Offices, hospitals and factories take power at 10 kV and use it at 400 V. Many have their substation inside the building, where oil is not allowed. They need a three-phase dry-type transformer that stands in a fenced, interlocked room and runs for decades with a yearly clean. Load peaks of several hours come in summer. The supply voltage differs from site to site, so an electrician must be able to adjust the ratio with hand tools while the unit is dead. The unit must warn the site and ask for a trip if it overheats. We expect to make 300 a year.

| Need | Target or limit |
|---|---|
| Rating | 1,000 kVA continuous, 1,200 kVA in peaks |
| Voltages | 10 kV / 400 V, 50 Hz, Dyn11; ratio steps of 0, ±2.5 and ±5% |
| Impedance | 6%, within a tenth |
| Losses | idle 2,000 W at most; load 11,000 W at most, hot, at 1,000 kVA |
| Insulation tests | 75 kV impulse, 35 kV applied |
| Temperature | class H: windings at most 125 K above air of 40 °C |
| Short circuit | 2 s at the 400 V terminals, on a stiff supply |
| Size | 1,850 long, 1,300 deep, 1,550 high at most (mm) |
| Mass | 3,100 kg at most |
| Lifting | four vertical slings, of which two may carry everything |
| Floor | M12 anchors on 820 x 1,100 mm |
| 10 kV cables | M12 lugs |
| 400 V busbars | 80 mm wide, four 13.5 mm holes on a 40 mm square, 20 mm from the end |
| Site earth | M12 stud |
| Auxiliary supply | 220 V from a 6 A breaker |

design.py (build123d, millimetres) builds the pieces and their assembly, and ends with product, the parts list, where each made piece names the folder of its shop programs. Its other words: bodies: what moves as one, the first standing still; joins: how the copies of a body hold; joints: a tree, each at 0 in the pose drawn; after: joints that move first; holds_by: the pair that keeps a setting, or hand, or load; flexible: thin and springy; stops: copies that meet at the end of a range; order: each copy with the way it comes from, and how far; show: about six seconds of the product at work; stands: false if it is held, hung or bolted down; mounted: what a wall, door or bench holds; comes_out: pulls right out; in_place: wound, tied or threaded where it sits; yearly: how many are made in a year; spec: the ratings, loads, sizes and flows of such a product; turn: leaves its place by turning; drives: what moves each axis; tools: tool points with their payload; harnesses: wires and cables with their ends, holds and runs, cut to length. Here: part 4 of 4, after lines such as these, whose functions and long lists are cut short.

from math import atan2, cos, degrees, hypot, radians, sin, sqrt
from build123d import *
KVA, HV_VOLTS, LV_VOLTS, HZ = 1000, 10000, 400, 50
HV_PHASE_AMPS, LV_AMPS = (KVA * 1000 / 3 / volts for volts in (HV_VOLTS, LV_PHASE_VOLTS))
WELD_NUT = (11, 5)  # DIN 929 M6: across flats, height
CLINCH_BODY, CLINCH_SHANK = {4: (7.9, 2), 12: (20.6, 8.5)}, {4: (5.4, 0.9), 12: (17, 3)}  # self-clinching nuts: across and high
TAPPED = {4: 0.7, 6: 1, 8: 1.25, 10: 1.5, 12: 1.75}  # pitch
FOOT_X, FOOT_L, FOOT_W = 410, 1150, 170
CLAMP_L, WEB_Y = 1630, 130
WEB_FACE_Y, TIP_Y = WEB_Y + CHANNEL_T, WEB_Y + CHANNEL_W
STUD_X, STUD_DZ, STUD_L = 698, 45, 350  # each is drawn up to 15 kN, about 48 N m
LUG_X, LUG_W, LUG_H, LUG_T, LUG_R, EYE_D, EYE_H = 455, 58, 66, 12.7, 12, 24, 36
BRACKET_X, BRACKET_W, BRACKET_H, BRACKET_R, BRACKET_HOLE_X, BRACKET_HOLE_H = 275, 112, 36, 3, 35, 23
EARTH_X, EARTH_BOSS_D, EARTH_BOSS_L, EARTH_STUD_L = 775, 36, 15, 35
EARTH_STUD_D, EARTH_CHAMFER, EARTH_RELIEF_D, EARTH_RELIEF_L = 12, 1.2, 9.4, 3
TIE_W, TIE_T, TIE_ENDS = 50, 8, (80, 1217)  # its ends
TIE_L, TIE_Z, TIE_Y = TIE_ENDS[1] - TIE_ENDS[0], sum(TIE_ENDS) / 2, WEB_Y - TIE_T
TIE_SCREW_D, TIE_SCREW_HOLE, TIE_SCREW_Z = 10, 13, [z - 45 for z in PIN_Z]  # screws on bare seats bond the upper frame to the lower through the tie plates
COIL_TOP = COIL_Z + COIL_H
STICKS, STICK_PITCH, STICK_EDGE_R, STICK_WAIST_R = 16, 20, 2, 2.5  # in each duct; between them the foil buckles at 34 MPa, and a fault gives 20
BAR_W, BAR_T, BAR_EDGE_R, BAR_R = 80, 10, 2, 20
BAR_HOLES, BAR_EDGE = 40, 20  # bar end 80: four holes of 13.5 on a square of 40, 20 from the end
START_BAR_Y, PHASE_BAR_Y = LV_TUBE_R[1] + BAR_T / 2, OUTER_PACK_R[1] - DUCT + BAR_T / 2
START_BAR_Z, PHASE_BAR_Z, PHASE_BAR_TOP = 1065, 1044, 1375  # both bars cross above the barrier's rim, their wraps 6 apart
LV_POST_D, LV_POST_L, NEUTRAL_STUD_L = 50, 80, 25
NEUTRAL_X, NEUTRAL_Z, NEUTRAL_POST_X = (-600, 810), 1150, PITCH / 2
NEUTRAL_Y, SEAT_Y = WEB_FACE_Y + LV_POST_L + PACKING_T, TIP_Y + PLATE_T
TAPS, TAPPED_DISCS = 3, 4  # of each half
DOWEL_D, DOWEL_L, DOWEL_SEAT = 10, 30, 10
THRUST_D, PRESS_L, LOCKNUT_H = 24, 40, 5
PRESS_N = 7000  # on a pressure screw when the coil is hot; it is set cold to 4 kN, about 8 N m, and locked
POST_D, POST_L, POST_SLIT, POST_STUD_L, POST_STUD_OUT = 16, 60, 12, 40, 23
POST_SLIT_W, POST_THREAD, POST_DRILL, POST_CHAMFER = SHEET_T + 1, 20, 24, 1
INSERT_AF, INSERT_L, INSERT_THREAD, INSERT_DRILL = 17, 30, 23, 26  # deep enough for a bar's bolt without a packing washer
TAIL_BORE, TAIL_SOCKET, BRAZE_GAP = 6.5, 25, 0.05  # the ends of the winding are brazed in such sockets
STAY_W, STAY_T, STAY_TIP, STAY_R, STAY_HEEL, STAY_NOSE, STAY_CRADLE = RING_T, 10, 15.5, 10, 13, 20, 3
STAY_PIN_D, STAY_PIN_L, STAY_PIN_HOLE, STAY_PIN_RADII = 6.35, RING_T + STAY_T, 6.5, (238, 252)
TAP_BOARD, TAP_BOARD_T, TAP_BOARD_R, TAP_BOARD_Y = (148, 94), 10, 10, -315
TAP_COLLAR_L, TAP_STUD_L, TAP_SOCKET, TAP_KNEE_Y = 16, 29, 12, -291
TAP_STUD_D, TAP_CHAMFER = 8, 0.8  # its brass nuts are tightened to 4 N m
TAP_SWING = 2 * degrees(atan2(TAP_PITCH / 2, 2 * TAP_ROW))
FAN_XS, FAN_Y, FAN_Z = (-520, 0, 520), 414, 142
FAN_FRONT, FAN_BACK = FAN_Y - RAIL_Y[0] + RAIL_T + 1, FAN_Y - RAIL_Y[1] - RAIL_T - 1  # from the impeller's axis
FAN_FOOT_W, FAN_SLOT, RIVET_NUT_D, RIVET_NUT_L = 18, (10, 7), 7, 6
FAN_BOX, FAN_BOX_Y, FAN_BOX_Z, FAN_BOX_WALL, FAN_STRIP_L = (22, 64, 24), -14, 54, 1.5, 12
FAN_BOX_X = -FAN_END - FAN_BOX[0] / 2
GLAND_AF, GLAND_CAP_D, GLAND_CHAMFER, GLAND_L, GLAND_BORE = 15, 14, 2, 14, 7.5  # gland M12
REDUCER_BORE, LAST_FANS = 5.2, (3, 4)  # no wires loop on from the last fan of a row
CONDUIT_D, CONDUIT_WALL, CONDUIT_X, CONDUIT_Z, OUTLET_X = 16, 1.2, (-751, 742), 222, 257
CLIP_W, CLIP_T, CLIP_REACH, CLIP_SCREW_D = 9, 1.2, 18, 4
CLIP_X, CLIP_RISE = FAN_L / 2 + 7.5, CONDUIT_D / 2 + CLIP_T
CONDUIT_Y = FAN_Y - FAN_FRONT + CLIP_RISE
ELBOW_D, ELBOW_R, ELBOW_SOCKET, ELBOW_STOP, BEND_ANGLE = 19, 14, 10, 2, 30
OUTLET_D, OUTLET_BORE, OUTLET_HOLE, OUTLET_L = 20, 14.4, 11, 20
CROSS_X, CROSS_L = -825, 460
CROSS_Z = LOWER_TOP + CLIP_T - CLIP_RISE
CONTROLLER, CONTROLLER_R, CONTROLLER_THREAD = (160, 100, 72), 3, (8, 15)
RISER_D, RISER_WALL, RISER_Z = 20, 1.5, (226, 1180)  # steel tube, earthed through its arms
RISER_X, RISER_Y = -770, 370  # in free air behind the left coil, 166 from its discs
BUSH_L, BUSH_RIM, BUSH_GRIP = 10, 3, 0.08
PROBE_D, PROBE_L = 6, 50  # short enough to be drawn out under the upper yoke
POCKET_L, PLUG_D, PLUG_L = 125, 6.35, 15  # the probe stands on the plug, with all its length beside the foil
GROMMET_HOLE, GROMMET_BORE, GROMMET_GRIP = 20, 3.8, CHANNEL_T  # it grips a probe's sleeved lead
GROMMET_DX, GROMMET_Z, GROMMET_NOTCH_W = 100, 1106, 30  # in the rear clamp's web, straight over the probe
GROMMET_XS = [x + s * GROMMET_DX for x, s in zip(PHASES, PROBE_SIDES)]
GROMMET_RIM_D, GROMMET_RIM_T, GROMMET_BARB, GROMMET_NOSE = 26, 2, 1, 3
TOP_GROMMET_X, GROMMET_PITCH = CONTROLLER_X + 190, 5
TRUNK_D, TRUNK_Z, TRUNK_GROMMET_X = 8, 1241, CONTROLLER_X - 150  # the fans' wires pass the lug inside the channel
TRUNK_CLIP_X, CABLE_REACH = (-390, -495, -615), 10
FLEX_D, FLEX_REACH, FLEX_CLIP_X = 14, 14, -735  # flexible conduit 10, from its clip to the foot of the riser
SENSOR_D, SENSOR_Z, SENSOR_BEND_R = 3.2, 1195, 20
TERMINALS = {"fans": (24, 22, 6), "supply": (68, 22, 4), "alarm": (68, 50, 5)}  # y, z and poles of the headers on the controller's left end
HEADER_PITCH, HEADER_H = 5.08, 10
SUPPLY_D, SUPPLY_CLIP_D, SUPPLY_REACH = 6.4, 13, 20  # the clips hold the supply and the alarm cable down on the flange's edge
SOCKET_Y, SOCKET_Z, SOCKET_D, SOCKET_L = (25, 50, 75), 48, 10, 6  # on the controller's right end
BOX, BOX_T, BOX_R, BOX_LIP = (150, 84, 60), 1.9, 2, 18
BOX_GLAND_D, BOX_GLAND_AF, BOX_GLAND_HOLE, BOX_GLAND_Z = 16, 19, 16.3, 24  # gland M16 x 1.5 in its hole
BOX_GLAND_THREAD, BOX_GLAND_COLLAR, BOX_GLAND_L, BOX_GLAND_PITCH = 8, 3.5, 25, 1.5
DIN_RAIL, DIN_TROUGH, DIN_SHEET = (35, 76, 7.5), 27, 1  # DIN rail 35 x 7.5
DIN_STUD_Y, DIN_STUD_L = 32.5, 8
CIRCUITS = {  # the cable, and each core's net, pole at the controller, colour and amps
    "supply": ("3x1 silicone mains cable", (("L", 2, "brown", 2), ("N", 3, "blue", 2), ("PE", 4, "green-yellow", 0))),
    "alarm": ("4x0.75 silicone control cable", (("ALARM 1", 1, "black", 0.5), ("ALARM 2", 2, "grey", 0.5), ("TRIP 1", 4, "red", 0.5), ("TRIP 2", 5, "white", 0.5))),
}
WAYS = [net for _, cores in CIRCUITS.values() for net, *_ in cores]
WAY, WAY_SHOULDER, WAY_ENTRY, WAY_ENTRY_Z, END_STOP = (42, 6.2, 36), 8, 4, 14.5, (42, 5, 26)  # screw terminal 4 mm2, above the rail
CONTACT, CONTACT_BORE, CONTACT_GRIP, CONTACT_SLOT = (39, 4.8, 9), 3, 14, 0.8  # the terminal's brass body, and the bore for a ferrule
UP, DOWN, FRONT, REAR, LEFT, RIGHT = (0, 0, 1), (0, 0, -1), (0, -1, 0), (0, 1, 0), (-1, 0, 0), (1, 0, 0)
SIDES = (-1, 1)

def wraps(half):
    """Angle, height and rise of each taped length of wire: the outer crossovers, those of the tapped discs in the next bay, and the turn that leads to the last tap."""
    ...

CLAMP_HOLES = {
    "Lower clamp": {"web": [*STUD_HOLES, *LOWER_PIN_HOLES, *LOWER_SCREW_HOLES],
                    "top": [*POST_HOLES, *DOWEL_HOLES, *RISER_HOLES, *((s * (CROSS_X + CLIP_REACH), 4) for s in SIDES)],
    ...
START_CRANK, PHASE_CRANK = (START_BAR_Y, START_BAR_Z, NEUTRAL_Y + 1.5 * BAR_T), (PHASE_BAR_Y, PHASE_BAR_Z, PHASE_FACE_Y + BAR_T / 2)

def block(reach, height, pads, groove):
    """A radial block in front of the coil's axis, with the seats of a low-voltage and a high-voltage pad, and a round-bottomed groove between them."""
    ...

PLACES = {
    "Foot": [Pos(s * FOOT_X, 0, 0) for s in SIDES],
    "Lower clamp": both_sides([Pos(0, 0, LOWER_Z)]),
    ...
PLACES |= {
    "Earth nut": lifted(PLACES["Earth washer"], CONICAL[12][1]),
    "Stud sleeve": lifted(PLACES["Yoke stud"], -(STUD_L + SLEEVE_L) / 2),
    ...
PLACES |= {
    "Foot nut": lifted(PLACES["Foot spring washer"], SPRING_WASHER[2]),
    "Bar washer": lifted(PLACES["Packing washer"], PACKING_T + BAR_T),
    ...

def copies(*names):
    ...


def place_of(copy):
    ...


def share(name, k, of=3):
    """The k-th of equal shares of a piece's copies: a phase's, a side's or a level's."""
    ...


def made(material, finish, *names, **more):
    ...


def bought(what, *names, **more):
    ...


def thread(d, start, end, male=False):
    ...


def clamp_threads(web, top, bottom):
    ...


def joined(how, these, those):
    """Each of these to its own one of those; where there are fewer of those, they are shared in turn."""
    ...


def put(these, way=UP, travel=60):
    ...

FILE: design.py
def led_in(these, *moves):
    """A way in of several straight moves, given from the place outward as (way, length)."""
    return {"put": these, "path": [[length * v for v in way] for way, length in moves]}


def into_channels(these, rise):
    """Toward the front and the rear clamp from their open sides, then down by rise."""
    front = [copy for copy in these if place_of(copy).position.Y < 0]
    return [led_in(front, (UP, rise), (FRONT, 500)), led_in([copy for copy in these if copy not in front], (UP, rise), (REAR, 500))]


def wound(these):
    return {"put": these, "in_place": "wound"}


def front_and_rear(these, travel=60):
    half = len(these) // 2
    return [put(these[:half], FRONT, travel), put(these[half:], REAR, travel)]


BLUE, CORE_COAT, VARNISH, IVORY, WHITE = "#4f7fc0 paint", "#1e1c1c paint", "#a9611c plastic", "#efe2c0 plastic", "#f1f0ea plastic"
PALE_GREEN, RED, LINK_RED = "#d3cda2 plastic", "#b5202e plastic", "#a8362f plastic"
FAN = "cross-flow fan 220 V 60 W 1380 rpm 1250 m3/h with external-rotor motor and thermal cut-out"
RAIL_TERMINAL, EARTH_TERMINAL = "screw terminal 4 mm2 500 V for DIN rail", "earth terminal 4 mm2 for DIN rail"
LIMBS = ["Outer limb-1", "Centre limb-1", "Outer limb-2"]
UPPER_CLAMPS = copies("Front clamp", "Rear clamp")
INSULATORS = copies("HV standoff", "Bar standoff", "LV insulator")
BLOCKS = copies("Lower block", "Upper block")
RAILS = copies("Fan rail")
LOWER_HALVES, TAIL_WRAPS = copies("Lower HV winding", "Right lower HV winding"), copies("Short tail wrap", "Long tail wrap")
LINK_SLEEVES = copies("Long link sleeve", "Short link sleeve")
LINK_ARMS, LINK_DROPS = (copies(f"Long link {leg}", f"Short link {leg}") for leg in ("arm", "drop"))
STAYS, STAY_RINGS = copies("Lower link stay", "Upper link stay"), ["End ring-1", "End ring-3", "End ring-2"]
FANS = [f"fan {k + 1}" for k in range(2 * len(FAN_XS))]
LINKS = [f"tap link {phase}" for phase in "ABC"]
NUTS = [f"{row} nut {phase}" for phase in "ABC" for row in ("lower", "upper")]
NUT_TURNS, LINK_LIFT = 24, 20


def coil_joins(k):
    """The taps and tails are brazed by torch in their sockets, 48 and more from the discs, with wet ceramic felt round the wire and over the combs; the LV bars and the
    links' saddles and mitres are argon-arc welded."""
    phase, n = "ABC"[k], k + 1
    lv, halves = [f"LV winding-{n}"], [LOWER_HALVES[k], f"Upper HV winding-{n}"]
    tapes, below = share("Crossover wrap", k), len(wraps(-1))
    sticks, bars, bar_wraps = share("Duct stick", k), [f"Start bar-{n}", f"Phase bar-{n}"], [f"Start bar wrap-{n}", f"Phase bar wrap-{n}"]
    return [
        *joined("glue", share("Limb band", k) + share("Tie strip", k), [LIMBS[k]]),
        *([held, band, "glue"] for name in ("Tie plate", "Coil wedge", "Flat wedge") for held in share(name, k) for band in share("Limb band", k)),
        *joined("glue", sticks[:-STICKS] + share("Inner collar", k) + share("Outer collar", k) + share("Probe pocket", k), lv),
        [f"Pocket plug-{n}", f"Probe pocket-{n}", "glue"],
        *joined("glue", sticks[:STICKS], share("LV cylinder", k)),
        *joined("weld", bars, lv),
        *joined("glue", lv + bars[1:] + sticks[-STICKS:], share("LV bandage", k)),
        *joined("glue", bar_wraps, bars),
        *([f"{name}-{n}", wrap, "glue"] for name in ("Bar cleat", "Bar lashing", "Crossing cleat", "Crossing lashing") for wrap in bar_wraps),
        *joined("glue", share("Comb", k) + sticks[-STICKS:], share("Barrier cylinder", k)),
        *([comb, other, "glue"] for comb in share("Comb", k) for other in halves + share("End ring", k)),
        *([f"Tap shelf-{n}", other, "glue"] for other in (*halves, f"Tap board-{n}")),
        *joined("glue", [*tapes[:below], TAIL_WRAPS[k]], halves[:1]),
        *joined("glue", tapes[below:], halves[1:]),
        *joined("solder", share("Tap stud", k), halves * TAPS),
        *joined("solder", [f"HV pad-{n}", halves[1]], [f"Terminal lead {phase}-1"]),
        *joined("weld", [f"Terminal lead {phase}-1", LINK_DROPS[k]], [LINK_ARMS[k]]),
        [copies("Short link drop", "Long link run")[k], halves[0], "solder"],
        [LINK_SLEEVES[k], LINK_DROPS[k], "press"], [f"Lead sleeve {phase}-1", f"Terminal lead {phase}-1", "press"],  # shrunk on
    ]


def coil_steps(k):
    """Each bar is taped on the bench, all round in the open. The foil is then welded to its bars, with a chill block at the tape's edge, and wound on a split former,
    whose place the inner cylinder takes. The cleats, and the sticks inside and outside the foil, are planed to fit and driven in; those between the packs are wound in"""
    phase, n = "ABC"[k], k + 1
    return [
        {"group": f"pocket {phase}", "steps": [{"put": [f"Probe pocket-{n}"]}, put([f"Pocket plug-{n}"], DOWN)]},
        *({"group": f"{bar.lower()} {phase}", "steps": [{"put": [f"{bar}-{n}"]}, wound([f"{bar} wrap-{n}"])]} for bar in ("Start bar", "Phase bar")),
        {"group": f"LV coil {phase}", "steps": [
            {"put": [f"@start bar {phase}"]},
            wound([f"LV winding-{n}"]),
            put([f"@phase bar {phase}"], REAR, 150),
            *(wound(share(name, k)) for name in ("LV bandage", "Inner collar", "Outer collar")),
            put([f"Bar cleat-{n}", f"Crossing cleat-{n}"], RIGHT, 300), wound([f"Bar lashing-{n}", f"Crossing lashing-{n}"]),
            put([f"LV cylinder-{n}"], DOWN, 700),
            put(share("Duct stick", k)[:-STICKS], UP, 1100), put([f"@pocket {phase}"], UP, 600)]},
        {"group": f"coil {phase}", "steps": [
            {"put": [f"Barrier cylinder-{n}"]},
            put(share("Comb", k), UP, 720),
            wound([LOWER_HALVES[k], f"Upper HV winding-{n}"]),
            put(share("Tap stud", k), FRONT),
            wound([*share("Crossover wrap", k), TAIL_WRAPS[k]]),
            put([f"Tap shelf-{n}"], FRONT, 150),
            put(share("End ring", k)[:1], DOWN),
            put(share("End ring", k)[1:], UP),
            put([f"@LV coil {phase}"], UP, 750),
            put(share("Duct stick", k)[-STICKS:], UP, 1100)]},
        put([f"@coil {phase}"], UP, 1100),
    ]


def tie_screws(k, way):
    """Those of the lower front (0), lower rear (1) or upper rear clamp (2)."""
    return [led_in(share(name, k), (way, 25), (LEFT, 90), (way, 400)) for name in ("Tie washer", "Tie screw")]


def frame_group(k, out, back):
    """A lower clamp is welded and painted, then takes its three tie plates; a gauge bar in their upper holes keeps them in line until the limbs are banded."""
    return {"group": f"frame {k + 1}", "steps": [
        {"put": [f"Lower clamp-{k + 1}"]}, put(share("Tie pin", k, 4) + k * copies("Earth boss"), out, 100), *k * [put(share("End spacer", 0, 2), back)],
        put(copies("Tie plate")[k::2], back), *tie_screws(k, out)]}


def board_group(k):
    return {"group": f"board {k + 1}", "steps": [{"put": [f"Yoke board-{k + 1}"]}, put(share("Yoke pad", k, 4), REAR if k % 2 else FRONT)]}

def stud_steps(level):
    return [put(share("Yoke stud", level, 2), FRONT, 420),
            *(step for name in ("Yoke washer", "Yoke spring washer", "Yoke nut") for step in front_and_rear(share(name, level, 2), 70))]


def block_group(k):
    """A block takes its two pads, and its dowel or thrust disc, on the bench."""
    pads, steel = (UP, DOWN) if BLOCKS[k] in copies("Lower block") else (DOWN, UP)
    return {"group": BLOCKS[k], "steps": [
        {"put": [BLOCKS[k]]}, put(share("Coil pad", k, len(BLOCKS)), pads), put([copies("Block dowel", "Thrust disc")[k]], steel)]}


def terminal_group(k):
    """Pad, lead, and the arm and drop of the delta link are joined bare on the bench; only then are pad and palm tinned."""
    phase = "ABC"[k]
    return {"group": f"terminal {phase}", "steps": [
        {"put": [f"Terminal lead {phase}-1"]}, put([LINK_ARMS[k]], LEFT if k else RIGHT), put([LINK_DROPS[k]], DOWN), put([f"HV pad-{k + 1}"], REAR, 150)]}


def standoff_steps(k, out, back):
    """The three front (0) or rear (1) standoffs, bolted to their plates from inside the channel."""
    return [put([f"@{resin}" for resin in INSULATORS[3 * k:3 * k + 3]], UP, 200),
            *(led_in(share(name, k, 2), (back, 25), (LEFT, 80), (out, 400)) for name in ("Seat washer", "Seat bolt"))]


def clamp_group(k):
    """An upper clamp is welded and painted, then takes its barrier posts."""
    return {"group": UPPER_CLAMPS[k][:-2].lower(), "steps": [
        {"put": [UPPER_CLAMPS[k]]},
        put(share("Lifting lug", k, 2) + share("Top bracket", k, 2) + share("Insulator plate", k, 2), UP, 80),
        put(share("Tie pin", 2 + k, 4) + k * copies("Neutral stud"), REAR if k else FRONT, 100), *k * [put(share("End spacer", 1, 2), FRONT)],
        put(share("Post stud", 2 + k, 4), DOWN), put(share("Post nut", 2 + k, 4), DOWN), put(share("Barrier post", 2 + k, 4), DOWN),
        *([put(copies("Grommet", "Sensor clip"), REAR, 100), put(copies("Sensor screw"), REAR, 100)] if k else [])]}


def point(copy, x, y, z):
    return tuple((place_of(copy) * Pos(x, y, z)).position)


def clip_hold(copy, d, reach=CABLE_REACH):
    return {"by": copy, "at": point(copy, 0, reach, d / 2 + CLIP_T), "along": RIGHT}


def run_through(start, *stations):
    return [start, *(step for to in stations for step in (FREE_LENGTH[to], to))]


def controller_plug(name):
    y, z, poles = TERMINALS[name]
    return {"on": "Controller-1", "by": f"pluggable {HEADER_PITCH} {poles}", "at": point("Controller-1", -CONTROLLER[0] / 2 - SOCKET_L, y, z), "out": LEFT, "row": REAR}


def gland_hold(n):
    return {"by": f"Box gland-{n}", "at": point(f"Box gland-{n}", 0, 0, BOX_GLAND_L / 2), "along": RIGHT}


def strip_end(circuit, side):
    """The ferrules of one cable in its terminals, on the controller's (1) or the site's (-1) side of the strip."""
    nets = [net for net, *_ in CIRCUITS[circuit][1]]
    first = f"Terminal contact-{[net for net in WAYS if net != 'PE'].index(nets[0]) + 1}"
    return {"on": first, "by": "ferrule", "at": point(first, side * CONTACT[0] / 2, (len(nets) - 1) * WAY[1] / 2, WAY_ENTRY_Z),
            "out": (side, 0, 0), "row": REAR, "pitch": WAY[1]}


def site_harness(circuit, gland):
    """A cable from the site, from where it reaches the terminal box."""
    kind, cores = CIRCUITS[circuit]
    return {"name": f"Site {circuit}", "after": "Bracket nut-1", "holds": {"site gland": gland_hold(gland)},
            "ends": {"site": {"by": "open", "at": point(f"Box gland-{gland}", 0, 0, BOX_GLAND_L / 2 + FREE_LENGTH["site gland"]), "out": RIGHT},
                     "site strip": strip_end(circuit, -1)},
            "runs": [run_through("site", "site gland", "site strip")],
            "cables": [{"kind": kind, "d": SUPPLY_D, "from": "site", "to": "site strip",
                        "cores": [[net, str(way), str(way), colour, amps] for way, (net, _, colour, amps) in enumerate(cores, 1)]}]}


def supply_harness():
    """The 220 V supply and, in a jacket of their own, the alarm and trip contacts, between terminal box and controller; one wire bonds the controller to the frame."""
    holds = {f"grip{n}": clip_hold(f"Supply clip-{n}", SUPPLY_CLIP_D, SUPPLY_REACH) for n in (1, 2)}
    ends = {"bond": {"on": "Earth screw-1", "by": "ring M6", "at": point("Earth screw-1", 0, 0, 0), "out": RIGHT, "row": UP}}
    runs, cables = [run_through("grip1", "grip2"), run_through("supply plug", "bond")], []
    for n, (circuit, (kind, cores)) in enumerate(CIRCUITS.items(), 1):
        plug, gland, strip = (f"{circuit} {station}" for station in ("plug", "gland", "strip"))
        holds[gland] = gland_hold(n)
        ends |= {plug: controller_plug(circuit), strip: strip_end(circuit, 1)}
        runs += [run_through("grip1", plug), run_through("grip2", gland, strip)]
        cables.append({"kind": kind, "d": SUPPLY_D, "from": strip, "to": plug,
                       "cores": [[net, str(way), str(pole), colour, amps] for way, (net, pole, colour, amps) in enumerate(cores, 1)]})
    return {"name": "Supply", "after": "Bracket nut-1", "holds": holds, "ends": ends, "runs": runs, "cables": cables,
            "wires": [["PE", "supply plug.1", "bond.1", "1.5 mm2 silicone green-yellow"]]}


def fan_harness():
    """Live, neutral and earth for each row of fans, looped from terminal box to terminal box in twin ferrules, and sleeved between the conduits."""
    elbow_x, tee, mouth = CONDUIT_X[0] - ELBOW_STOP - ELBOW_R, 14, 10
    strip_y, gland_y = FAN_BOX_Y + FAN_BOX[1] - FAN_STRIP_L, FAN_BOX_Y - GLAND_L / 2
    ends = {"relay": controller_plug("fans")}
    clips = {f"clip{n}": clip_hold(clip, TRUNK_D) for n, clip in enumerate(copies("Trunk clip"), 1)}
    clips["flex clip"] = clip_hold("Riser clip-1", FLEX_D, FLEX_REACH)
    holds = {**clips, "flange": {"by": "Trunk grommet-1", "at": point("Trunk grommet-1", 0, 0, -GROMMET_GRIP / 2), "along": DOWN},
             **{name: {"by": bush, "at": point(bush, 0, 0, -BUSH_RIM), "along": DOWN} for name, bush in zip(("split", "riser"), copies("Riser bush"))},
             "corner": {"at": (CROSS_X + 35, -385, CONDUIT_Z - 8), "along": FRONT},
             "tail": {"at": (CONDUIT_X[1] - mouth, CONDUIT_Y, CONDUIT_Z), "along": RIGHT}}

    def on_lead_in(n, y):
        return point(f"Fan case-{n}", FAN_BOX_X, y, FAN_BOX_Z)

    def round_elbow(s):
        return [(elbow_x, s * (CONDUIT_Y - 50), CONDUIT_Z), (elbow_x, s * (CONDUIT_Y - ELBOW_R), CONDUIT_Z), (CONDUIT_X[0], s * CONDUIT_Y, CONDUIT_Z)]

    def to_gland(n):
        return [point(f"Fan case-{n}", FAN_BOX_X - 20, gland_y - 40, FAN_BOX_Z - 4), on_lead_in(n, gland_y - 20)]

    to_riser = [(RISER_X - 15, TIP_Y, TRUNK_Z), (RISER_X, RISER_Y - 50, TRUNK_Z), (RISER_X, RISER_Y, RISER_Z[1] + 2 * mouth)]
    sleeved = [("relay", [], "flange"), ("flange", [], "clip1"), *((a, [], b) for a, b in zip(clips, list(clips)[1:])),
               ("front bend", [], "front mouth"), ("front mouth", [], "corner"), ("corner", to_gland(1), "gland1"),
               ("corner", round_elbow(-1), "front elbow"), ("split", [], "rear mouth"), ("rear mouth", [], "rear bend"), ("split", round_elbow(1), "rear elbow"),
               ("tail", [(CONDUIT_X[1] + 10, CONDUIT_Y, CONDUIT_Z), (CONDUIT_X[1] + 35, CONDUIT_Y - 5, CONDUIT_Z - 15), *to_gland(4)], "gland4")]
    ducts = (("front elbow", "tee2", "tee3"), ("rear elbow", "tee6", "tee5", "tail"), ("rear bend", "front bend"))
    piped = [(a, b, pipe) for pipe, stations in zip(copies("Fan conduit", "Cross conduit"), ducts) for a, b in zip(stations, stations[1:])]
    for s, side, bend in zip(SIDES, ("front", "rear"), copies("Conduit bend")):
        out = Plane(place_of(bend) * Pos(-ELBOW_STOP, ELBOW_R, 0) * Rot(0, 0, -BEND_ANGLE) * Pos(-1.5 * ELBOW_SOCKET, -ELBOW_R, 0))
        holds[f"{side} mouth"] = {"by": "tape", "on": bend, "at": tuple(out.origin - out.y_dir * 3), "along": tuple(-out.x_dir)}
        holds[f"{side} bend"] = {"at": (CROSS_X, s * (CROSS_L / 2 - mouth), CROSS_Z), "along": (0, s, 0)}
        holds[f"{side} elbow"] = {"at": (CONDUIT_X[0] + mouth, s * CONDUIT_Y, CONDUIT_Z), "along": RIGHT}
    for s, t, n in ((-1, -1, 2), (-1, 1, 3), (1, -1, 6), (1, 1, 5)):
        holds[f"tee{n}"] = {"at": (t * OUTLET_X - tee, s * CONDUIT_Y, CONDUIT_Z), "along": RIGHT}
        outlet = [(t * OUTLET_X, s * CONDUIT_Y, CONDUIT_Z - drop) for drop in (CONDUIT_D / 4, OUTLET_L + 4)]
        sleeved.append((f"tee{n}", outlet + to_gland(n), f"gland{n}"))
    for n in range(1, len(FANS) + 1):
        outward = FRONT if n <= len(FAN_XS) else REAR
        holds[f"gland{n}"] = {"by": f"Gland reducer-{LAST_FANS.index(n) + 1}" if n in LAST_FANS else f"Fan case-{n}", "at": on_lead_in(n, gland_y), "along": outward}
        ends[f"fan{n}"] = {"on": f"Fan case-{n}", "by": "ferrule", "at": on_lead_in(n, strip_y), "out": outward, "row": UP, "pitch": 5}
    wires = []
    for first, row in ((0, (1, 2, 3)), (3, (6, 5, 4))):
        for pin, (net, colour) in enumerate((("FAN L", "red"), ("N", "blue"), ("PE", "green-yellow")), 1):
            stations = [f"relay.{first + pin}", *(f"fan{n}.{pin}" for n in row)]
            wires += [[net, a, b, f"0.75 mm2 silicone {colour}", 0 if net == "PE" else round(FAN_AMPS * (3 - k), 1)] for k, (a, b) in enumerate(zip(stations, stations[1:]))]
    return {"name": "Fans", "ends": ends, "holds": holds, "wires": wires,
            "runs": [*({"via": [a, FREE_LENGTH[b], *via, b], "cover": "red sleeve"} for a, via, b in sleeved),
                     *({"via": [a, FREE_LENGTH[b], b], "in": pipe} for a, b, pipe in piped),
                     {"via": ["flex clip", FREE_LENGTH["riser"], *to_riser, "riser", FREE_LENGTH["split"], "split"], "cover": "conduit 10"},
                     *([f"gland{n}", FREE_LENGTH["fan"], f"fan{n}"] for n in range(1, len(FANS) + 1))]}


def sensor_harness(k):
    """A probe's lead rises straight from its pocket, 46 inside the barrier, so that the way round the rim to the HV winding is over 120. In glass sleeving against
    the yoke's edges, it turns into a gripping grommet in the rear clamp's web, then runs along inside the channel and comes up beside the controller."""
    phase, grommet = "ABC"[k], f"Grommet-{k + 1}"
    knee = (GROMMET_XS[k], WEB_Y - GROMMET_NOSE - SENSOR_BEND_R, GROMMET_Z - SENSOR_BEND_R)
    holds = {**{f"web{n}": clip_hold(f"Sensor clip-{n}", SENSOR_D) for n in ((1, 2, 3, 4), (), (5, 6, 7, 8))[k]},
             f"top{phase}": {"by": "Top grommet-1", "at": point("Top grommet-1", 0, (k - 1) * GROMMET_PITCH, -GROMMET_GRIP / 2), "along": UP}}
    stations = [f"probe{phase}", *holds, f"input{phase}"]
    holds |= {"pocket": {"by": "glue", "on": f"Probe pocket-{k + 1}", "at": point(f"Probe pocket-{k + 1}", 0, 0, POCKET_L), "along": UP},
              "grommet": {"by": grommet, "at": point(grommet, 0, 0, -GROMMET_GRIP / 2), "along": REAR}}
    runs = [run_through(stations[0], "pocket"),
            {"via": ["pocket", FREE_LENGTH["grommet"], knee, "grommet"], "cover": "white sleeve"},
            run_through("grommet", *stations[1:])]
    return {"name": f"Probe {phase}", "holds": holds, "runs": runs,
            "ends": {stations[0]: {"on": f"Probe-{k + 1}", "by": "lead", "at": point(f"Probe-{k + 1}", 0, 0, 0), "out": UP, "pitch": 1},
                     stations[-1]: {"on": "Controller-1", "by": "M8 3", "at": point("Controller-1", CONTROLLER[0] / 2 + SOCKET_L, SOCKET_Y[k], SOCKET_Z), "out": RIGHT, "keyed": "phase colour ring", "fitted_in_place": True}},
            "cables": [{"kind": "3x0.14 screened PTFE cable", "d": SENSOR_D, "from": stations[0], "to": stations[-1],
                        "cores": [[f"PT {phase}{pin}", str(pin), str(pin), colour, 0.001] for pin, colour in enumerate(("white", "red", "red"), 1)]}]}


RAIL_BLOCKS = [*zip(copies("Rail terminal", "Earth terminal"), copies("Terminal contact", "Earth contact")), *zip(copies("End stop"))]
SLING_N = 14000  # on one lug, when only two of the four slings carry
FAULT_N = 500  # on 0.35 m of phase bar at 61 kA peak, 550 from its neighbour
THROW_N = 2000  # on a phase bar above the foil's edge, from the start bar of its own coil
FAN_AMPS = 0.3
FREE_LENGTH = {  # of the run that arrives at each hold or end
    "flange": 70, "clip1": 110, "clip2": 106, "clip3": 121, "flex clip": 121, "riser": 300, "split": 948, "rear mouth": 148, "rear bend": 35, "front bend": 440,
    "front mouth": 35, "corner": 146, "front elbow": 140, "rear elbow": 150, "tee2": 470, "tee3": 514, "tee6": 470, "tee5": 514, "tail": 489,
    "gland1": 150, "gland2": 115, "gland3": 120, "gland4": 140, "gland5": 110, "gland6": 115, "fan": 56,
    "pocket": 60, "grommet": 125, "web1": 140, "web2": 114, "web3": 115, "web4": 102, "web5": 140, "web6": 97, "web7": 97, "web8": 97,
    "topA": 135, "topB": 250, "topC": 105, "inputA": 100, "inputB": 102, "inputC": 110,
    "supply plug": 130, "alarm plug": 140, "grip2": 145, "supply gland": 138, "alarm gland": 135, "supply strip": 65, "alarm strip": 66, "bond": 95,
    "site gland": 30, "site strip": 66}

product = {
    "name": "Three-phase dry-type transformer, 1000 kVA, 10 kV / 400 V",
    "yearly": 300,
    "pieces": {
        **made("mild steel S235", BLUE, "Foot", "Lifting lug", "Top bracket", "Insulator plate", "End spacer", "Tie pin", "Fan rail", "Riser", "Riser arm"),
        **made("mild steel S235", BLUE, "Tie plate", threads=[thread(TIE_SCREW_D, (0, z - TIE_Z, TIE_T), (0, z - TIE_Z, 0)) for z in TIE_SCREW_Z]),
        **{name: made("mild steel S235", BLUE, name, threads=clamp_threads(**holes))[name] for name, holes in CLAMP_HOLES.items()},
        **made("mild steel S235", "zinc steel", "Thrust disc"),
        **made("stainless steel 304", "stainless steel", "Earth boss", threads=[thread(EARTH_STUD_D, (0, 0, EARTH_BOSS_L + EARTH_STUD_L), (0, 0, EARTH_BOSS_L + EARTH_RELIEF_L), True)]),
        **made("grain-oriented electrical steel", CORE_COAT, "Lower yoke", "Upper yoke", "Outer limb", "Centre limb"),
        # Class H: the glass epoxy is ordered as G11 of type EP GC 308 (180 C), and all glass polyester and GRP with a thermal index of 200 C.
        **made("G10 laminate", PALE_GREEN, "Tie strip", "Yoke board", "End ring", "Lower link stay"),
        **made("GPO-3 laminate", IVORY, "Comb"),
        **made("GPO-3 laminate", WHITE, "Tap board", "Tap shelf", "Phase barrier", "Lower block", "Upper block", "Bar cleat", "Crossing cleat", "Upper yoke shield", "Upper link stay"),
        **made("GPO-3 laminate", "#1e1c1c plastic", "Lower yoke shield"),
        **made("pultruded GRP", WHITE, "Duct stick", "Coil wedge", "Flat wedge", "Probe pocket", "Pocket plug", "Stay pin"),
        **made("pultruded GRP", WHITE, "Barrier post", threads=[thread(8, (0, 0, 0), (0, 0, POST_THREAD))]),
        **made("filament-wound GRP", PALE_GREEN, "Stud sleeve"),
        **made("insulation winding", WHITE, "LV cylinder", "Inner collar", "Outer collar", "Limb band", "Crossover wrap", "LV bandage", "Bar lashing", "Crossing lashing"),
        **made("insulation winding", "#dfdcbc plastic", "Barrier cylinder"),
        **made("copper winding", VARNISH, "LV winding", "Upper HV winding", "Lower HV winding", "Right lower HV winding"),
        **made("silicone", "#d8d4c8 rubber", "Coil pad", "Yoke pad"),
        **made("rubber EPDM", "black rubber", "Core pad"),
        **made("cast epoxy", WHITE, "Step block"),
        **made("cast epoxy", RED, "HV standoff", "LV insulator"),
        **made("cast epoxy", RED, "Bar standoff", folder="hv_standoff"),
        **made("brass C360", "brass", "Insert", threads=[thread(10, (0, 0, 0), (0, 0, INSERT_THREAD))]),
        **made("brass C360", "nickel", "Tap stud", threads=[thread(TAP_STUD_D, (0, 0, TAP_STUD_L), (0, 0, TAP_BOARD_T / 2), True)]),
        **made("copper ETP", "tin", "Earth strap", "Bonding strap", "Start bar", "Phase bar", "Neutral bar", "HV pad", "Tap link"),
        **made("copper ETP", "tin", "Terminal lead A", "Terminal lead B", "Terminal lead C", folder="terminal_lead"),
        **made("copper ETP", "copper", "Short link arm", "Short link drop", "Long link arm", "Long link drop", "Long link run"),
        **made("PVC", WHITE, "Fan conduit", "Cross conduit"),
        **made("galvanised steel DX51D", "zinc steel", "Terminal box", "Box cover"),
        **made("aluminium 5052-H32", "aluminium", "Rating plate"),
        **bought(FAN, "Fan case", material="stainless steel 304", finish="#77776f paint", grams=2800,
                 threads=[thread(CLIP_SCREW_D, *((s * CLIP_X, FAN_FRONT + y, CONDUIT_Z - CLIP_REACH - FAN_Z) for y in (0, RIVET_NUT_L))) for s in SIDES]),
        **bought(FAN, "Fan scroll", material="aluminium 6063-T6", finish="aluminium", grams=500),
        **bought(FAN, "Fan guard", material="stainless steel 304", finish="#c4b9a6 paint", grams=1100),
        **bought(FAN, "Fan impeller", material="aluminium 5052-H32", finish="aluminium", grams=600),
        **bought("transformer temperature controller 220 V 8 W, 3 Pt100 inputs, fused fan relay 6 A, alarm and trip contacts", "Controller",
                 material="steel DC01", finish="light grey paint", grams=1200,
                 threads=[thread(CONTROLLER_THREAD[0], *((s * BRACKET_HOLE_X, y, BRACKET_HOLE_H) for y in (0, CONTROLLER_THREAD[1]))) for s in SIDES]),
        **bought(f"Pt100 temperature sensor {PROBE_D} x {PROBE_L}, three-wire, for 250 C", "Probe", material="stainless steel 304", finish="stainless steel", grams=8),
        **{name: bought(f"class H mica-glass tape 25 x 0.15, {metres} m", name, material="mica sheet", finish=WHITE, grams=7 * metres)[name]
           for name, metres in (("Start bar wrap", 21), ("Phase bar wrap", 35), ("Short tail wrap", 5), ("Long tail wrap", 6))},
        **{name: bought(f"heat-shrink busbar tape for 12 kV, 25 wide, {metres} m", name, material="HDPE", finish=LINK_RED, grams=10 * metres)[name]
           for name, metres in (("Short link sleeve", 9), ("Long link sleeve", 14))},
        # The terminal leads stand 130 from earth, and their sleeves only name the phase
        **{f"Lead sleeve {phase}": {"bought": f"heat-shrink sleeving 39/13, {colour}, 0.3 m", "material": "HDPE", "finish": finish, "grams": 15, "flexible": True}
           for phase, colour, finish in (("A", "yellow", "#b9cc1e plastic"), ("B", "green", "#0b9672 plastic"), ("C", "red", "#e0343f plastic"))},
        **bought(f"DIN rail 35 x 7.5, cut to {DIN_RAIL[1]}", "DIN rail", material="steel DC01", finish="zinc steel", grams=28),
        **bought(RAIL_TERMINAL, "Rail terminal", material="PA6 V0", finish="grey plastic", grams=6),
        **bought(RAIL_TERMINAL, "Terminal contact", material="brass C360", finish="nickel", grams=9),
        **bought(EARTH_TERMINAL, "Earth terminal", material="PA6 V0", finish="#8fb52a plastic", grams=5),
        **bought(EARTH_TERMINAL, "Earth contact", material="brass C360", finish="nickel", grams=20),
        **bought("end clip 5 for DIN rail", "End stop", material="PA6 V0", finish="grey plastic", grams=5),
        **bought("cable gland M16 x 1.5 for cables of 5 to 10", "Box gland", material="PA6", finish="light grey plastic", grams=7,
                 threads=[{"male": True, "d": BOX_GLAND_D, "pitch": BOX_GLAND_PITCH, "from": (0, 0, 0), "to": (0, 0, -BOX_GLAND_THREAD)}]),
        **bought("gland locknut M16 x 1.5", "Gland nut", material="brass C360", finish="nickel", grams=3,
                 threads=[{"male": False, "d": BOX_GLAND_D, "pitch": BOX_GLAND_PITCH, "from": (0, 0, 0), "to": (0, 0, BOX_GLAND_COLLAR)}]),
        **bought("reducing insert for gland M12", "Gland reducer", material="rubber EPDM", finish="black rubber", grams=0.4),
        **bought("conduit elbow 16, 90 degrees", "Conduit elbow", material="PVC", finish=WHITE, grams=11),
        **bought("conduit bend 16, 30 degrees", "Conduit bend", material="PVC", finish=WHITE, grams=8),
        **bought("conduit saddle outlet 16", "Conduit outlet", material="PVC", finish=WHITE, grams=3),
        **bought(f"push-in grommet {FLEX_D} for steel tube {RISER_D}", "Riser bush", material="silicone", finish="black rubber", grams=1.4),
        **bought("nylon P-clip 16", "Conduit clip", material="PA6", finish=WHITE, grams=1),
        **{name: bought(f"stainless cable P-clip {d} with silicone lining", name, material="stainless steel 304", finish="stainless steel", grams=grams)[name]
           for name, d, grams in (("Trunk clip", TRUNK_D, 3), ("Riser clip", FLEX_D, 4), ("Sensor clip", SENSOR_D, 2), ("Supply clip", SUPPLY_CLIP_D, 4))},
        **bought("DIN 6798 serrated lock washer 4", "Cover washer", material="spring steel", finish="zinc steel", grams=0.2),
        **bought("DIN 6798 serrated lock washer 6", "Rail washer", "Earth screw washer", "Box washer", "Riser washer", material="spring steel", finish="zinc steel", grams=0.4),
        **bought(f"gripping grommet 20 for a cable of {GROMMET_BORE}", "Grommet", material="silicone", finish="black rubber", grams=6),
        **bought(f"cable grommet {TRUNK_D} x 20", "Trunk grommet", material="silicone", finish="black rubber", grams=5),
        **bought(f"gripping grommet 20 for three cables of {SENSOR_D}", "Top grommet", material="silicone", finish="black rubber", grams=6),
        **bought("DIN 6796 conical spring washer 6", "Fan washer", material="spring steel", finish="zinc steel", grams=1.4),
        **bought("DIN 6796 conical spring washer 8", "Tap washer", "Link washer", "Strap washer", "Bracket washer", material="spring steel", finish="zinc steel", grams=3),
        **bought("DIN 6796 conical spring washer 10", "Terminal washer", "Seat washer", "Bar spring washer", "Tie washer", material="spring steel", finish="zinc steel", grams=6),
        **bought("DIN 6796 conical spring washer 12", "Neutral washer", "Earth washer", material="spring steel", finish="zinc steel", grams=12),
        **bought("DIN 127 B spring washer 16", "Yoke spring washer", "Foot spring washer", material="spring steel", finish="zinc steel", grams=9),
        **bought("ISO 7093 large washer 10", "Packing washer", "Bar washer", material="mild steel S235", finish="zinc steel", grams=12),
        **bought("ISO 7093 large washer 12", "Neutral bolt washer", material="mild steel S235", finish="zinc steel", grams=22),
        **bought("heat-stabilised nylon cable tie 3.6", "Link tie", "Stay tie", material="PA6", finish=WHITE, grams=0.4),
        **bought(f"ROD M16x{STUD_L}", "Yoke stud"),
        **bought("ISO4017 M16x45", "Foot bolt"),
        **bought("ISO4032 M16", "Yoke nut", "Foot nut"),
        **bought("ISO7089 M16", "Yoke washer", "Foot washer"),
        **bought("ISO4017 M12x40", "Neutral bolt"),
        **bought("ISO4032 M12", "Earth nut"),
        **bought("self-clinching busbar nut, thread 12, for a hole of 17", "Neutral nut", material="bolt steel 23MnB4", finish="zinc steel", grams=17,
                 threads=[thread(12, (0, 0, -CLINCH_SHANK[12][1]), (0, 0, CLINCH_BODY[12][1]))]),
        **bought("ISO4017 M10x20", "Tie screw"),
        **bought("ISO4017 M10x25", "Seat bolt"),
        **bought("ISO4017 M10x30", "Terminal bolt"),
        **bought("ISO4017 M10x35", "Bar bolt"),
        **bought(f"ROD M10x{NEUTRAL_STUD_L}", "Neutral stud", material="mild steel S235", finish="steel"),
        **bought(f"ISO4026 M10x{PRESS_L}", "Pressure screw", finish="zinc steel"),
        **bought("ISO4035 M10", "Pressure locknut"),
        **bought(f"ISO2338 {DOWEL_D}x{DOWEL_L}", "Block dowel"),
        **bought(f"ISO4026 M8x{POST_STUD_L}", "Post stud", finish="zinc steel"),
        **bought("ISO4017 M8x16", "Strap bolt"),
        **bought("ISO4017 M8x20", "Bracket bolt"),
        **bought("ISO4032 M8", "Post nut", "Bracket nut"),
        **bought("ISO4032 M8", "Tap nut", "Link nut", material="brass C360", finish="nickel"),  # they carry the phase current from stud to link
        **bought("ISO4017 M6x25", "Rail bolt"),
        **bought("ISO4017 M6x16", "Riser bolt"),
        **bought("ISO4017 M6x12", "Earth screw"),
        **bought("ISO4762 M6x12", "Fan screw", "Box screw", finish="zinc steel"),
        **bought("ISO4032 M6", "Rail nut"),
        **bought("DIN 929 hexagon weld nut M6", "Fan nut", material="mild steel S235", finish="steel", grams=3, threads=[thread(6, (0, 0, 0), (0, 0, WELD_NUT[1]))]),
        **bought("ISO7045 M4x8", "Clip screw", "Trunk screw", "Sensor screw", "Supply screw", "Cover screw"),  # those of the clips go in with thread-locking compound
        **bought(f"STUD M4x{DIN_STUD_L}", "Clinch stud"),
        **bought("CLINCH M4", "Cover nut"),
        **bought("ISO4032 M4", "DIN rail nut"),
    },
    "bodies": {
        "frame": ["Foot-1"],
        **{fan: [impeller] for fan, impeller in zip(FANS, copies("Fan impeller"))},
        **{link: share("Tap link", k) + share("Link washer", k) for k, link in enumerate(LINKS)},  # its washers lie loose on a link, and are lifted off with it
        **{nut: [copy] for nut, copy in zip(NUTS, copies("Link nut"))},
    },
    "joins": [
        *(join for name in ("Lifting lug", "Top bracket", "Insulator plate") for join in joined("weld", copies(name), UPPER_CLAMPS)),  # MAG fillets; flush edges are bevelled and butt-welded
        ["Earth boss-1", "Lower clamp-2", "weld"],
        *joined("weld", copies("End spacer"), ["Lower clamp-2", "Rear clamp-1"]),
        *joined("weld", copies("Tie pin"), copies("Lower clamp") + UPPER_CLAMPS),  # a fillet round the outer end only
        *joined("weld", copies("Riser arm"), copies("Riser")),
        *joined("press", copies("Riser bush"), copies("Riser")),
        *joined("press", copies("Neutral nut"), copies("Neutral bar")),
        *joined("weld", copies("Neutral stud"), copies("Rear clamp")),  # screwed in, then plug-welded from behind and dressed flush
        *joined("weld", copies("Fan nut"), copies("Fan rail")),  # projection welds
        *joined("glue", copies("Stud sleeve"), copies("Yoke board")[::2]),  # in the front board only, so that the clamps can close
        *joined("glue", copies("Core pad"), copies("Foot")),
        *joined("glue", copies("Step block"), copies("Lower yoke", "Upper yoke")),
        *joined("press", copies("Yoke pad"), copies("Yoke board")),
        *joined("press", copies("Coil pad"), copies("Lower block", "Upper block")),
        *joined("glue", copies("Thrust disc"), copies("Upper block")),
        *joined("glue", copies("Probe"), copies("Probe pocket")),  # a bead of soft silicone, which lets go when a probe is changed
        *([post, f"Phase barrier-{k % 2 + 1}", "glue"] for k, post in enumerate(copies("Barrier post"))),  # silicone in the slits, against buzzing
        *joined("glue", copies("Block dowel"), copies("Lower block")),
        *joined("glue", copies("Lower yoke shield"), copies("Lower yoke")),
        *([shield, under, "glue"] for k, shield in enumerate(copies("Upper yoke shield")) for under in (*copies("Barrier cylinder")[k:k + 2], f"Phase barrier-{k + 1}")),  # silicone
        *(join for k in range(3) for join in coil_joins(k)),
        ["Long link drop-1", "Long link run-1", "weld"],
        *joined("tie", copies("Link tie"), copies("Short link sleeve")),
        *(join for held in (copies("Long link sleeve"), STAYS) for join in joined("tie", copies("Stay tie"), held)),
        *(join for pair in ((STAYS, STAY_RINGS), (copies("Stay pin"), STAYS), (copies("Stay pin"), STAY_RINGS)) for join in joined("glue", *pair)),  # class H epoxy
        *([resin, insert, "overmould"] for insert, resin, _ in joined("overmould", copies("Insert"), INSULATORS)),
        *joined("press", copies("Clinch stud", "Cover nut"), copies("Terminal box")),
        *joined("clamp", copies("End stop"), copies("DIN rail")),
        *joined("press", copies("Gland reducer"), [f"Fan case-{n}" for n in LAST_FANS]),
        *joined("glue", copies("Conduit elbow"), copies("Fan conduit")),
        *joined("glue", copies("Conduit outlet"), copies("Fan conduit")),
        *joined("glue", copies("Conduit bend"), copies("Cross conduit")),
        *joined("clamp", copies("Conduit clip")[:-2], copies("Fan conduit")),
        *joined("clamp", copies("Conduit clip")[-2:], copies("Cross conduit")),
    ],
    "joints": [
        *({"name": fan, "type": "hinge", "on": "frame", "moves": fan, "at": tuple(place.position), "axis": LEFT if place.position.Y < 0 else RIGHT}
          for fan, place in zip(FANS, PLACES["Fan impeller"])),
        *({"name": nut, "type": "screw", "on": "frame", "moves": nut, "at": tuple(place.position), "axis": FRONT, "pitch": TAPPED[TAP_STUD_D],
           "range": [0, 360 * NUT_TURNS], "comes_out": True} for nut, place in zip(NUTS, PLACES["Link nut"])),
        # A link is lifted right off, and fits each of the five slanted pairs of studs; its joint swings between the two that share the upper middle stud
        *({"name": link, "type": "turn-slide", "on": "frame", "moves": link, "at": tuple(PLACES["Link nut"][2 * k + 1].position), "axis": FRONT,
           "range": {"slide": [0, LINK_LIFT], "turn": [-TAP_SWING, 0]}, "comes_out": True,
           "after": {**dict.fromkeys(NUTS[2 * k:2 * k + 2], 360 * NUT_TURNS), f"{link}.slide": LINK_LIFT},
           "holds_by": [f"Link nut-{2 * k + 2}", f"Link washer-{2 * k + 2}"]} for k, link in enumerate(LINKS)),
    ],
    "stops": [
        *({"joint": nut, "at": 0, "between": [a, b]} for nut, a, b in zip(NUTS, copies("Link nut"), copies("Link washer"))),
        *({"joint": f"{link}.slide", "at": 0, "between": [f"Tap link-{k + 1}", share("Tap nut", k)[2]]} for k, link in enumerate(LINKS)),
    ],
    "drives": [{"joint": fan, "by": [case, impeller], "rated": 0.2, "peak": 0.35, "speed": 1380 * 6, "brake": False}
               for fan, case, impeller in zip(FANS, copies("Fan case"), copies("Fan impeller"))],
    "tools": [],  # it carries no work
    "stands": False, "mounted": copies("Foot"),  # four M12 floor anchors, over the site's packers under the web; unbolted it tips only beyond 35 degrees
    # Power: 10 kV, 57.7 A from the site to the HV pads; 400 V, 1,443 A from the phase and neutral bars. Both run in copper bar, rod and tube.
    # The site's breaker protects them, and the site's fence keeps people off. The frame is earthed at its boss, and the core by one strap to the frame.
    # Auxiliary: 220 V, 2 A from a 6 A breaker on site to the terminal box by harness Site supply, and on to the controller by harness Supply.
    # Its fused relay feeds fans 1 to 6, 0.3 A each, by harness Fans.
    # Probes 1 to 3 (Pt100, 1 mA) reach its inputs A to C by their own screened leads. Its alarm and trip contacts go back to the terminal box.
    "harnesses": [site_harness("supply", 3), site_harness("alarm", 4), supply_harness(), fan_harness(), *(sensor_harness(k) for k in range(3))],
    "order": [
        frame_group(0, FRONT, REAR),
        frame_group(1, REAR, FRONT),
        *({"group": rail, "steps": [{"put": [rail]}, put(share("Fan nut", k, len(RAILS)), DOWN)]} for k, rail in enumerate(RAILS)),
        clamp_group(0),
        clamp_group(1),
        *(board_group(k) for k in range(4)),
        *(block_group(k) for k in range(len(BLOCKS))),
        *({"group": resin, "steps": [{"put": share("Insert", k, len(INSULATORS))}, put([resin], RIGHT)]} for k, resin in enumerate(INSULATORS)),
        # core, open at the top
        {"put": ["Lower yoke-1"]},
        put(LIMBS, UP, 300),
        put(share("Step block", 0, 2), DOWN, 80),
        *front_and_rear(["@board 1", "@board 2"]), put(share("Stud sleeve", 0, 2), FRONT, 300),
        *(put(copies("Tie strip")[k::2], way) for k, way in enumerate((FRONT, REAR))),
        *front_and_rear(["@frame 1", "@frame 2"], 300),
        *stud_steps(0),
        wound(copies("Limb band")),
        put(copies("Core pad"), DOWN),
        put(copies("Foot"), DOWN),
        *into_channels(copies("Foot washer"), 10), *into_channels(copies("Foot bolt"), 50),
        put(copies("Foot spring washer"), DOWN, 70), put(copies("Foot nut"), DOWN, 70),
        # coils
        *(put(share(name, 0, 2)) for name in ("Post stud", "Post nut", "Barrier post")),
        put([f"@{name}" for name in copies("Lower block")]),
        put(copies("Lower yoke shield"), UP, 1100),
        *(step for k in range(3) for step in coil_steps(k)),
        put(copies("Coil wedge", "Flat wedge", "Phase barrier", "Probe"), UP, 1100),
        put(copies("Upper yoke shield"), UP, 400),
        put([f"@{name}" for name in copies("Upper block")], UP, 400),
        # top yoke and clamps
        put(["@board 4"], UP, 300),
        led_in(["@rear clamp"], (REAR, TIE_T + 2), (UP, 400)), *tie_screws(2, REAR),
        # the strap is laid on a bare sheet as the yoke is stacked; a yoke pad nips it, and the yoke is painted afterwards
        {"group": "earthed yoke", "steps": [{"put": ["Upper yoke-1"]}, put(["Earth strap-1"], UP, 100)]},
        put(["@earthed yoke"], UP, 350),  # both yokes are interleaved with the limbs a few sheets at a time
        put(share("Step block", 1, 2), UP, 200),
        put(["@board 3"], UP, 300), put(share("Stud sleeve", 1, 2), FRONT, 300),
        put(["@front clamp"], FRONT, 300),
        *stud_steps(1),
        *into_channels(copies("Pressure screw"), 25), *into_channels(copies("Pressure locknut"), 30),
        *(put(copies(name)) for name in ("Bonding strap", "Strap washer", "Strap bolt")),
        put(["Earth washer-1"], REAR), put(["Earth nut-1"], REAR),
        # terminals
        put([f"@{resin}" for resin in INSULATORS[6:]], REAR, 200),
        {"group": "neutral", "steps": [{"put": ["Neutral bar-1"]}, put(copies("Neutral nut"), FRONT)]},
        led_in(["@neutral"], (FRONT, 1), (UP, 300)),
        *({"group": bolt, "steps": [{"put": [bolt]}, *(put([washer], FRONT) for washer in washers)]}
          for bolt, *washers in zip(copies("Neutral bolt"), copies("Neutral washer"), copies("Neutral bolt washer"))),
        led_in([f"@{bolt}" for bolt in copies("Neutral bolt")], (REAR, 55), (UP, 300)),
        *standoff_steps(1, REAR, FRONT),
        put(copies("Packing washer"), UP, 300),
        *(put(copies(name), REAR, 200) for name in ("Bar washer", "Bar spring washer", "Bar bolt")),
        *(terminal_group(k) for k in range(3)),
        # the tails are brazed into bare copper; a water-cooled jig holds each lead under its palm, and keeps the heat from the tin, 190 above the socket
        led_in(copies("Long link run"), (LEFT, TAIL_SOCKET + 2), (FRONT, 400)),
        led_in([f"@terminal {phase}" for phase in "ABC"], (UP, TAIL_SOCKET + 2), (FRONT, 400)),
        {"put": [f"Lead sleeve {phase}-1" for phase in "ABC"], "in_place": "threaded"},
        *standoff_steps(0, FRONT, REAR),
        *(put(copies(name), FRONT) for name in ("Terminal washer", "Terminal bolt")),
        wound(LINK_SLEEVES),
        *(step for stays, pins, away in ((STAYS[:2], copies("Stay pin")[:4], DOWN), (STAYS[2:], copies("Stay pin")[4:], UP))
          for step in (led_in(stays, (RIGHT, 55), (DOWN, 2 * STAY_CRADLE), (FRONT, 400)), led_in(pins, (away, STAY_PIN_L + 2), (FRONT, 400)))),
        {"put": copies("Link tie", "Stay tie"), "in_place": "tied"},
        *(put(copies(name), FRONT) for name in ("Tap board", "Tap washer", "Tap nut", "Tap link", "Link washer", "Link nut")),
        # cooling and control
        *front_and_rear([f"@{rail}" for rail in RAILS], 300),
        put(copies("Rail washer")), put(copies("Rail bolt")), put(copies("Rail nut"), DOWN, 70),
        *({"put": [f"Fan {part}-{k + 1}" for part in ("case", "scroll", "guard", "impeller")], "path": [(0, 0, 40), (0, place.position.Y, 0)]} for k, place in enumerate(PLACES["Fan case"])),
        *(led_in(share(name, k, 4), (UP, rise), (way, 12), (UP, 170)) for name, rise in (("Fan washer", 3), ("Fan screw", 14)) for k, way in enumerate((REAR, FRONT, FRONT, REAR))),
        *(led_in([reducer], (way, GLAND_L + 2), (UP, 60)) for reducer, way in zip(copies("Gland reducer"), (FRONT, REAR))),
        {"group": "riser", "steps": [
            {"put": copies("Riser")}, *(put([copy], way, 200) for name in ("Riser arm", "Riser bush") for copy, way in zip(copies(name), (DOWN, UP)))]},
        put(["@riser"], LEFT, 200),
        *(led_in(share(name, k, 2), (way, 20), (LEFT, 150)) for name in ("Riser washer", "Riser bolt") for k, way in enumerate((DOWN, UP))),
        {"put": copies("Conduit clip"), "from": UP, "travel": 30},
        put(copies("Fan conduit"), LEFT, 1600), put(copies("Cross conduit"), REAR, 900),
        *front_and_rear(copies("Clip screw")[:-2]), put(copies("Clip screw")[-2:]),
        put(copies("Conduit elbow"), LEFT), *front_and_rear(copies("Conduit bend")),
        *(led_in(copies("Conduit outlet")[k:k + 2], (DOWN, 20), (way, 200)) for k, way in ((0, FRONT), (2, REAR))),
        put(copies("Top grommet", "Trunk grommet", "Supply clip", "Earth screw washer"), UP, 150),
        put(copies("Supply screw", "Earth screw"), UP, 150),
        *(put(copies(name), REAR, 300) for name in ("Trunk clip", "Riser clip", "Trunk screw")),
        {"group": "terminal strip", "steps": [
            {"put": copies("DIN rail")},
            *(put(list(block), REAR, DIN_RAIL[1]) for block in sorted(RAIL_BLOCKS, key=lambda block: place_of(block[0]).position.Y))]},

        {"group": "terminal box", "steps": [
            {"put": copies("Terminal box")}, put(copies("Clinch stud"), DOWN), *(led_in([nut], (DOWN, 5), (way, BOX_LIP), (UP, 70)) for nut, way in zip(copies("Cover nut"), (RIGHT, LEFT))),
            put(["@terminal strip"], UP, 70), put(copies("DIN rail nut"), UP, 70),
            *(step for k, (out, back) in enumerate(((RIGHT, LEFT), (LEFT, RIGHT)))
              for step in (put(share("Box gland", k, 2), out), led_in(share("Gland nut", k, 2), (back, BOX_LIP), (UP, 70))))]},
        put(["@terminal box"], UP, 150), put(copies("Box washer"), UP, 150), put(copies("Box screw"), UP, 150),
        put(copies("Controller", "Rating plate"), UP, 150),
        put(copies("Bracket washer"), FRONT), put(copies("Bracket bolt"), FRONT), put(copies("Bracket nut"), REAR),
        *(put(copies(name), UP, 150) for name in ("Box cover", "Cover washer", "Cover screw")),
    ],
    "show": [
        {"move": dict.fromkeys(NUTS, 360 * NUT_TURNS), "seconds": 1},
        *({"move": {f"{link}.{how}": to for link in LINKS}, "seconds": 0.3}
          for turn in (-TAP_SWING, 0) for how, to in (("slide", LINK_LIFT), ("turn", turn), ("slide", 0))),
        {"move": dict.fromkeys(NUTS, 0), "seconds": 1},
        {"move": dict.fromkeys(FANS, 1440), "seconds": 3, "steady": True},
    ],
    "spec": {
        # volts, amps and impulse level are those of the HV side, the fault current that of the LV side
        # Through air, the HV winding is 120 from the clamps, 123 from the yokes and from bare LV metal, and 122 from the probes' leads.
        "volts": HV_VOLTS, "amps": round(sqrt(3) * HV_PHASE_AMPS, 1), "hz": HZ, "ka": 24, "bil_kv": 75, "watts_lost": 11650, "cooling": "AN/AF", "ip": "IP00",
        "grams": 2800000,
        "size": [1655, FOOT_L, PHASE_BAR_TOP],
        "loads": [
            {"on": "Lifting lug-1", "newtons": SLING_N, "way": UP, "at": point("Lifting lug-1", 0, -LUG_T / 2, EYE_H + EYE_D / 2)},
            {"on": "Pressure screw-1", "newtons": PRESS_N, "way": UP},
            {"on": "Phase bar-2", "newtons": FAULT_N, "way": RIGHT, "at": (0, PHASE_CRANK[2], PHASE_BAR_TOP - BAR_HOLES)},
            {"on": "Phase bar-2", "newtons": THROW_N, "way": REAR, "at": (0, PHASE_BAR_Y, COIL_TOP)},
        ],
        "swap": {"pull": FRONT, "grip": "Tap link-1", "release": "two nuts", "live": False, "tools": True},
        "mates": [
            *([pad, "lug M12"] for pad in copies("HV pad")),
            *([bar, "bar end 80"] for bar in copies("Phase bar")),
            ["Neutral bar-1", "bar end 80", (NEUTRAL_X[1], NEUTRAL_Y + BAR_T, NEUTRAL_Z), REAR],
            ["Earth boss-1", "stud M12"],
            ["Tap stud-1", "stud M8"], ["Tap link-1", "lug M8"],
            ["DIN rail-1", "DIN rail"], ["Rail terminal-1", "DIN foot"],
            ["Box gland-3", "gland M16"], ["Terminal box-1", "gland hole M16", point("Box gland-3", 0, 0, 0), LEFT],
        ],
    },
}
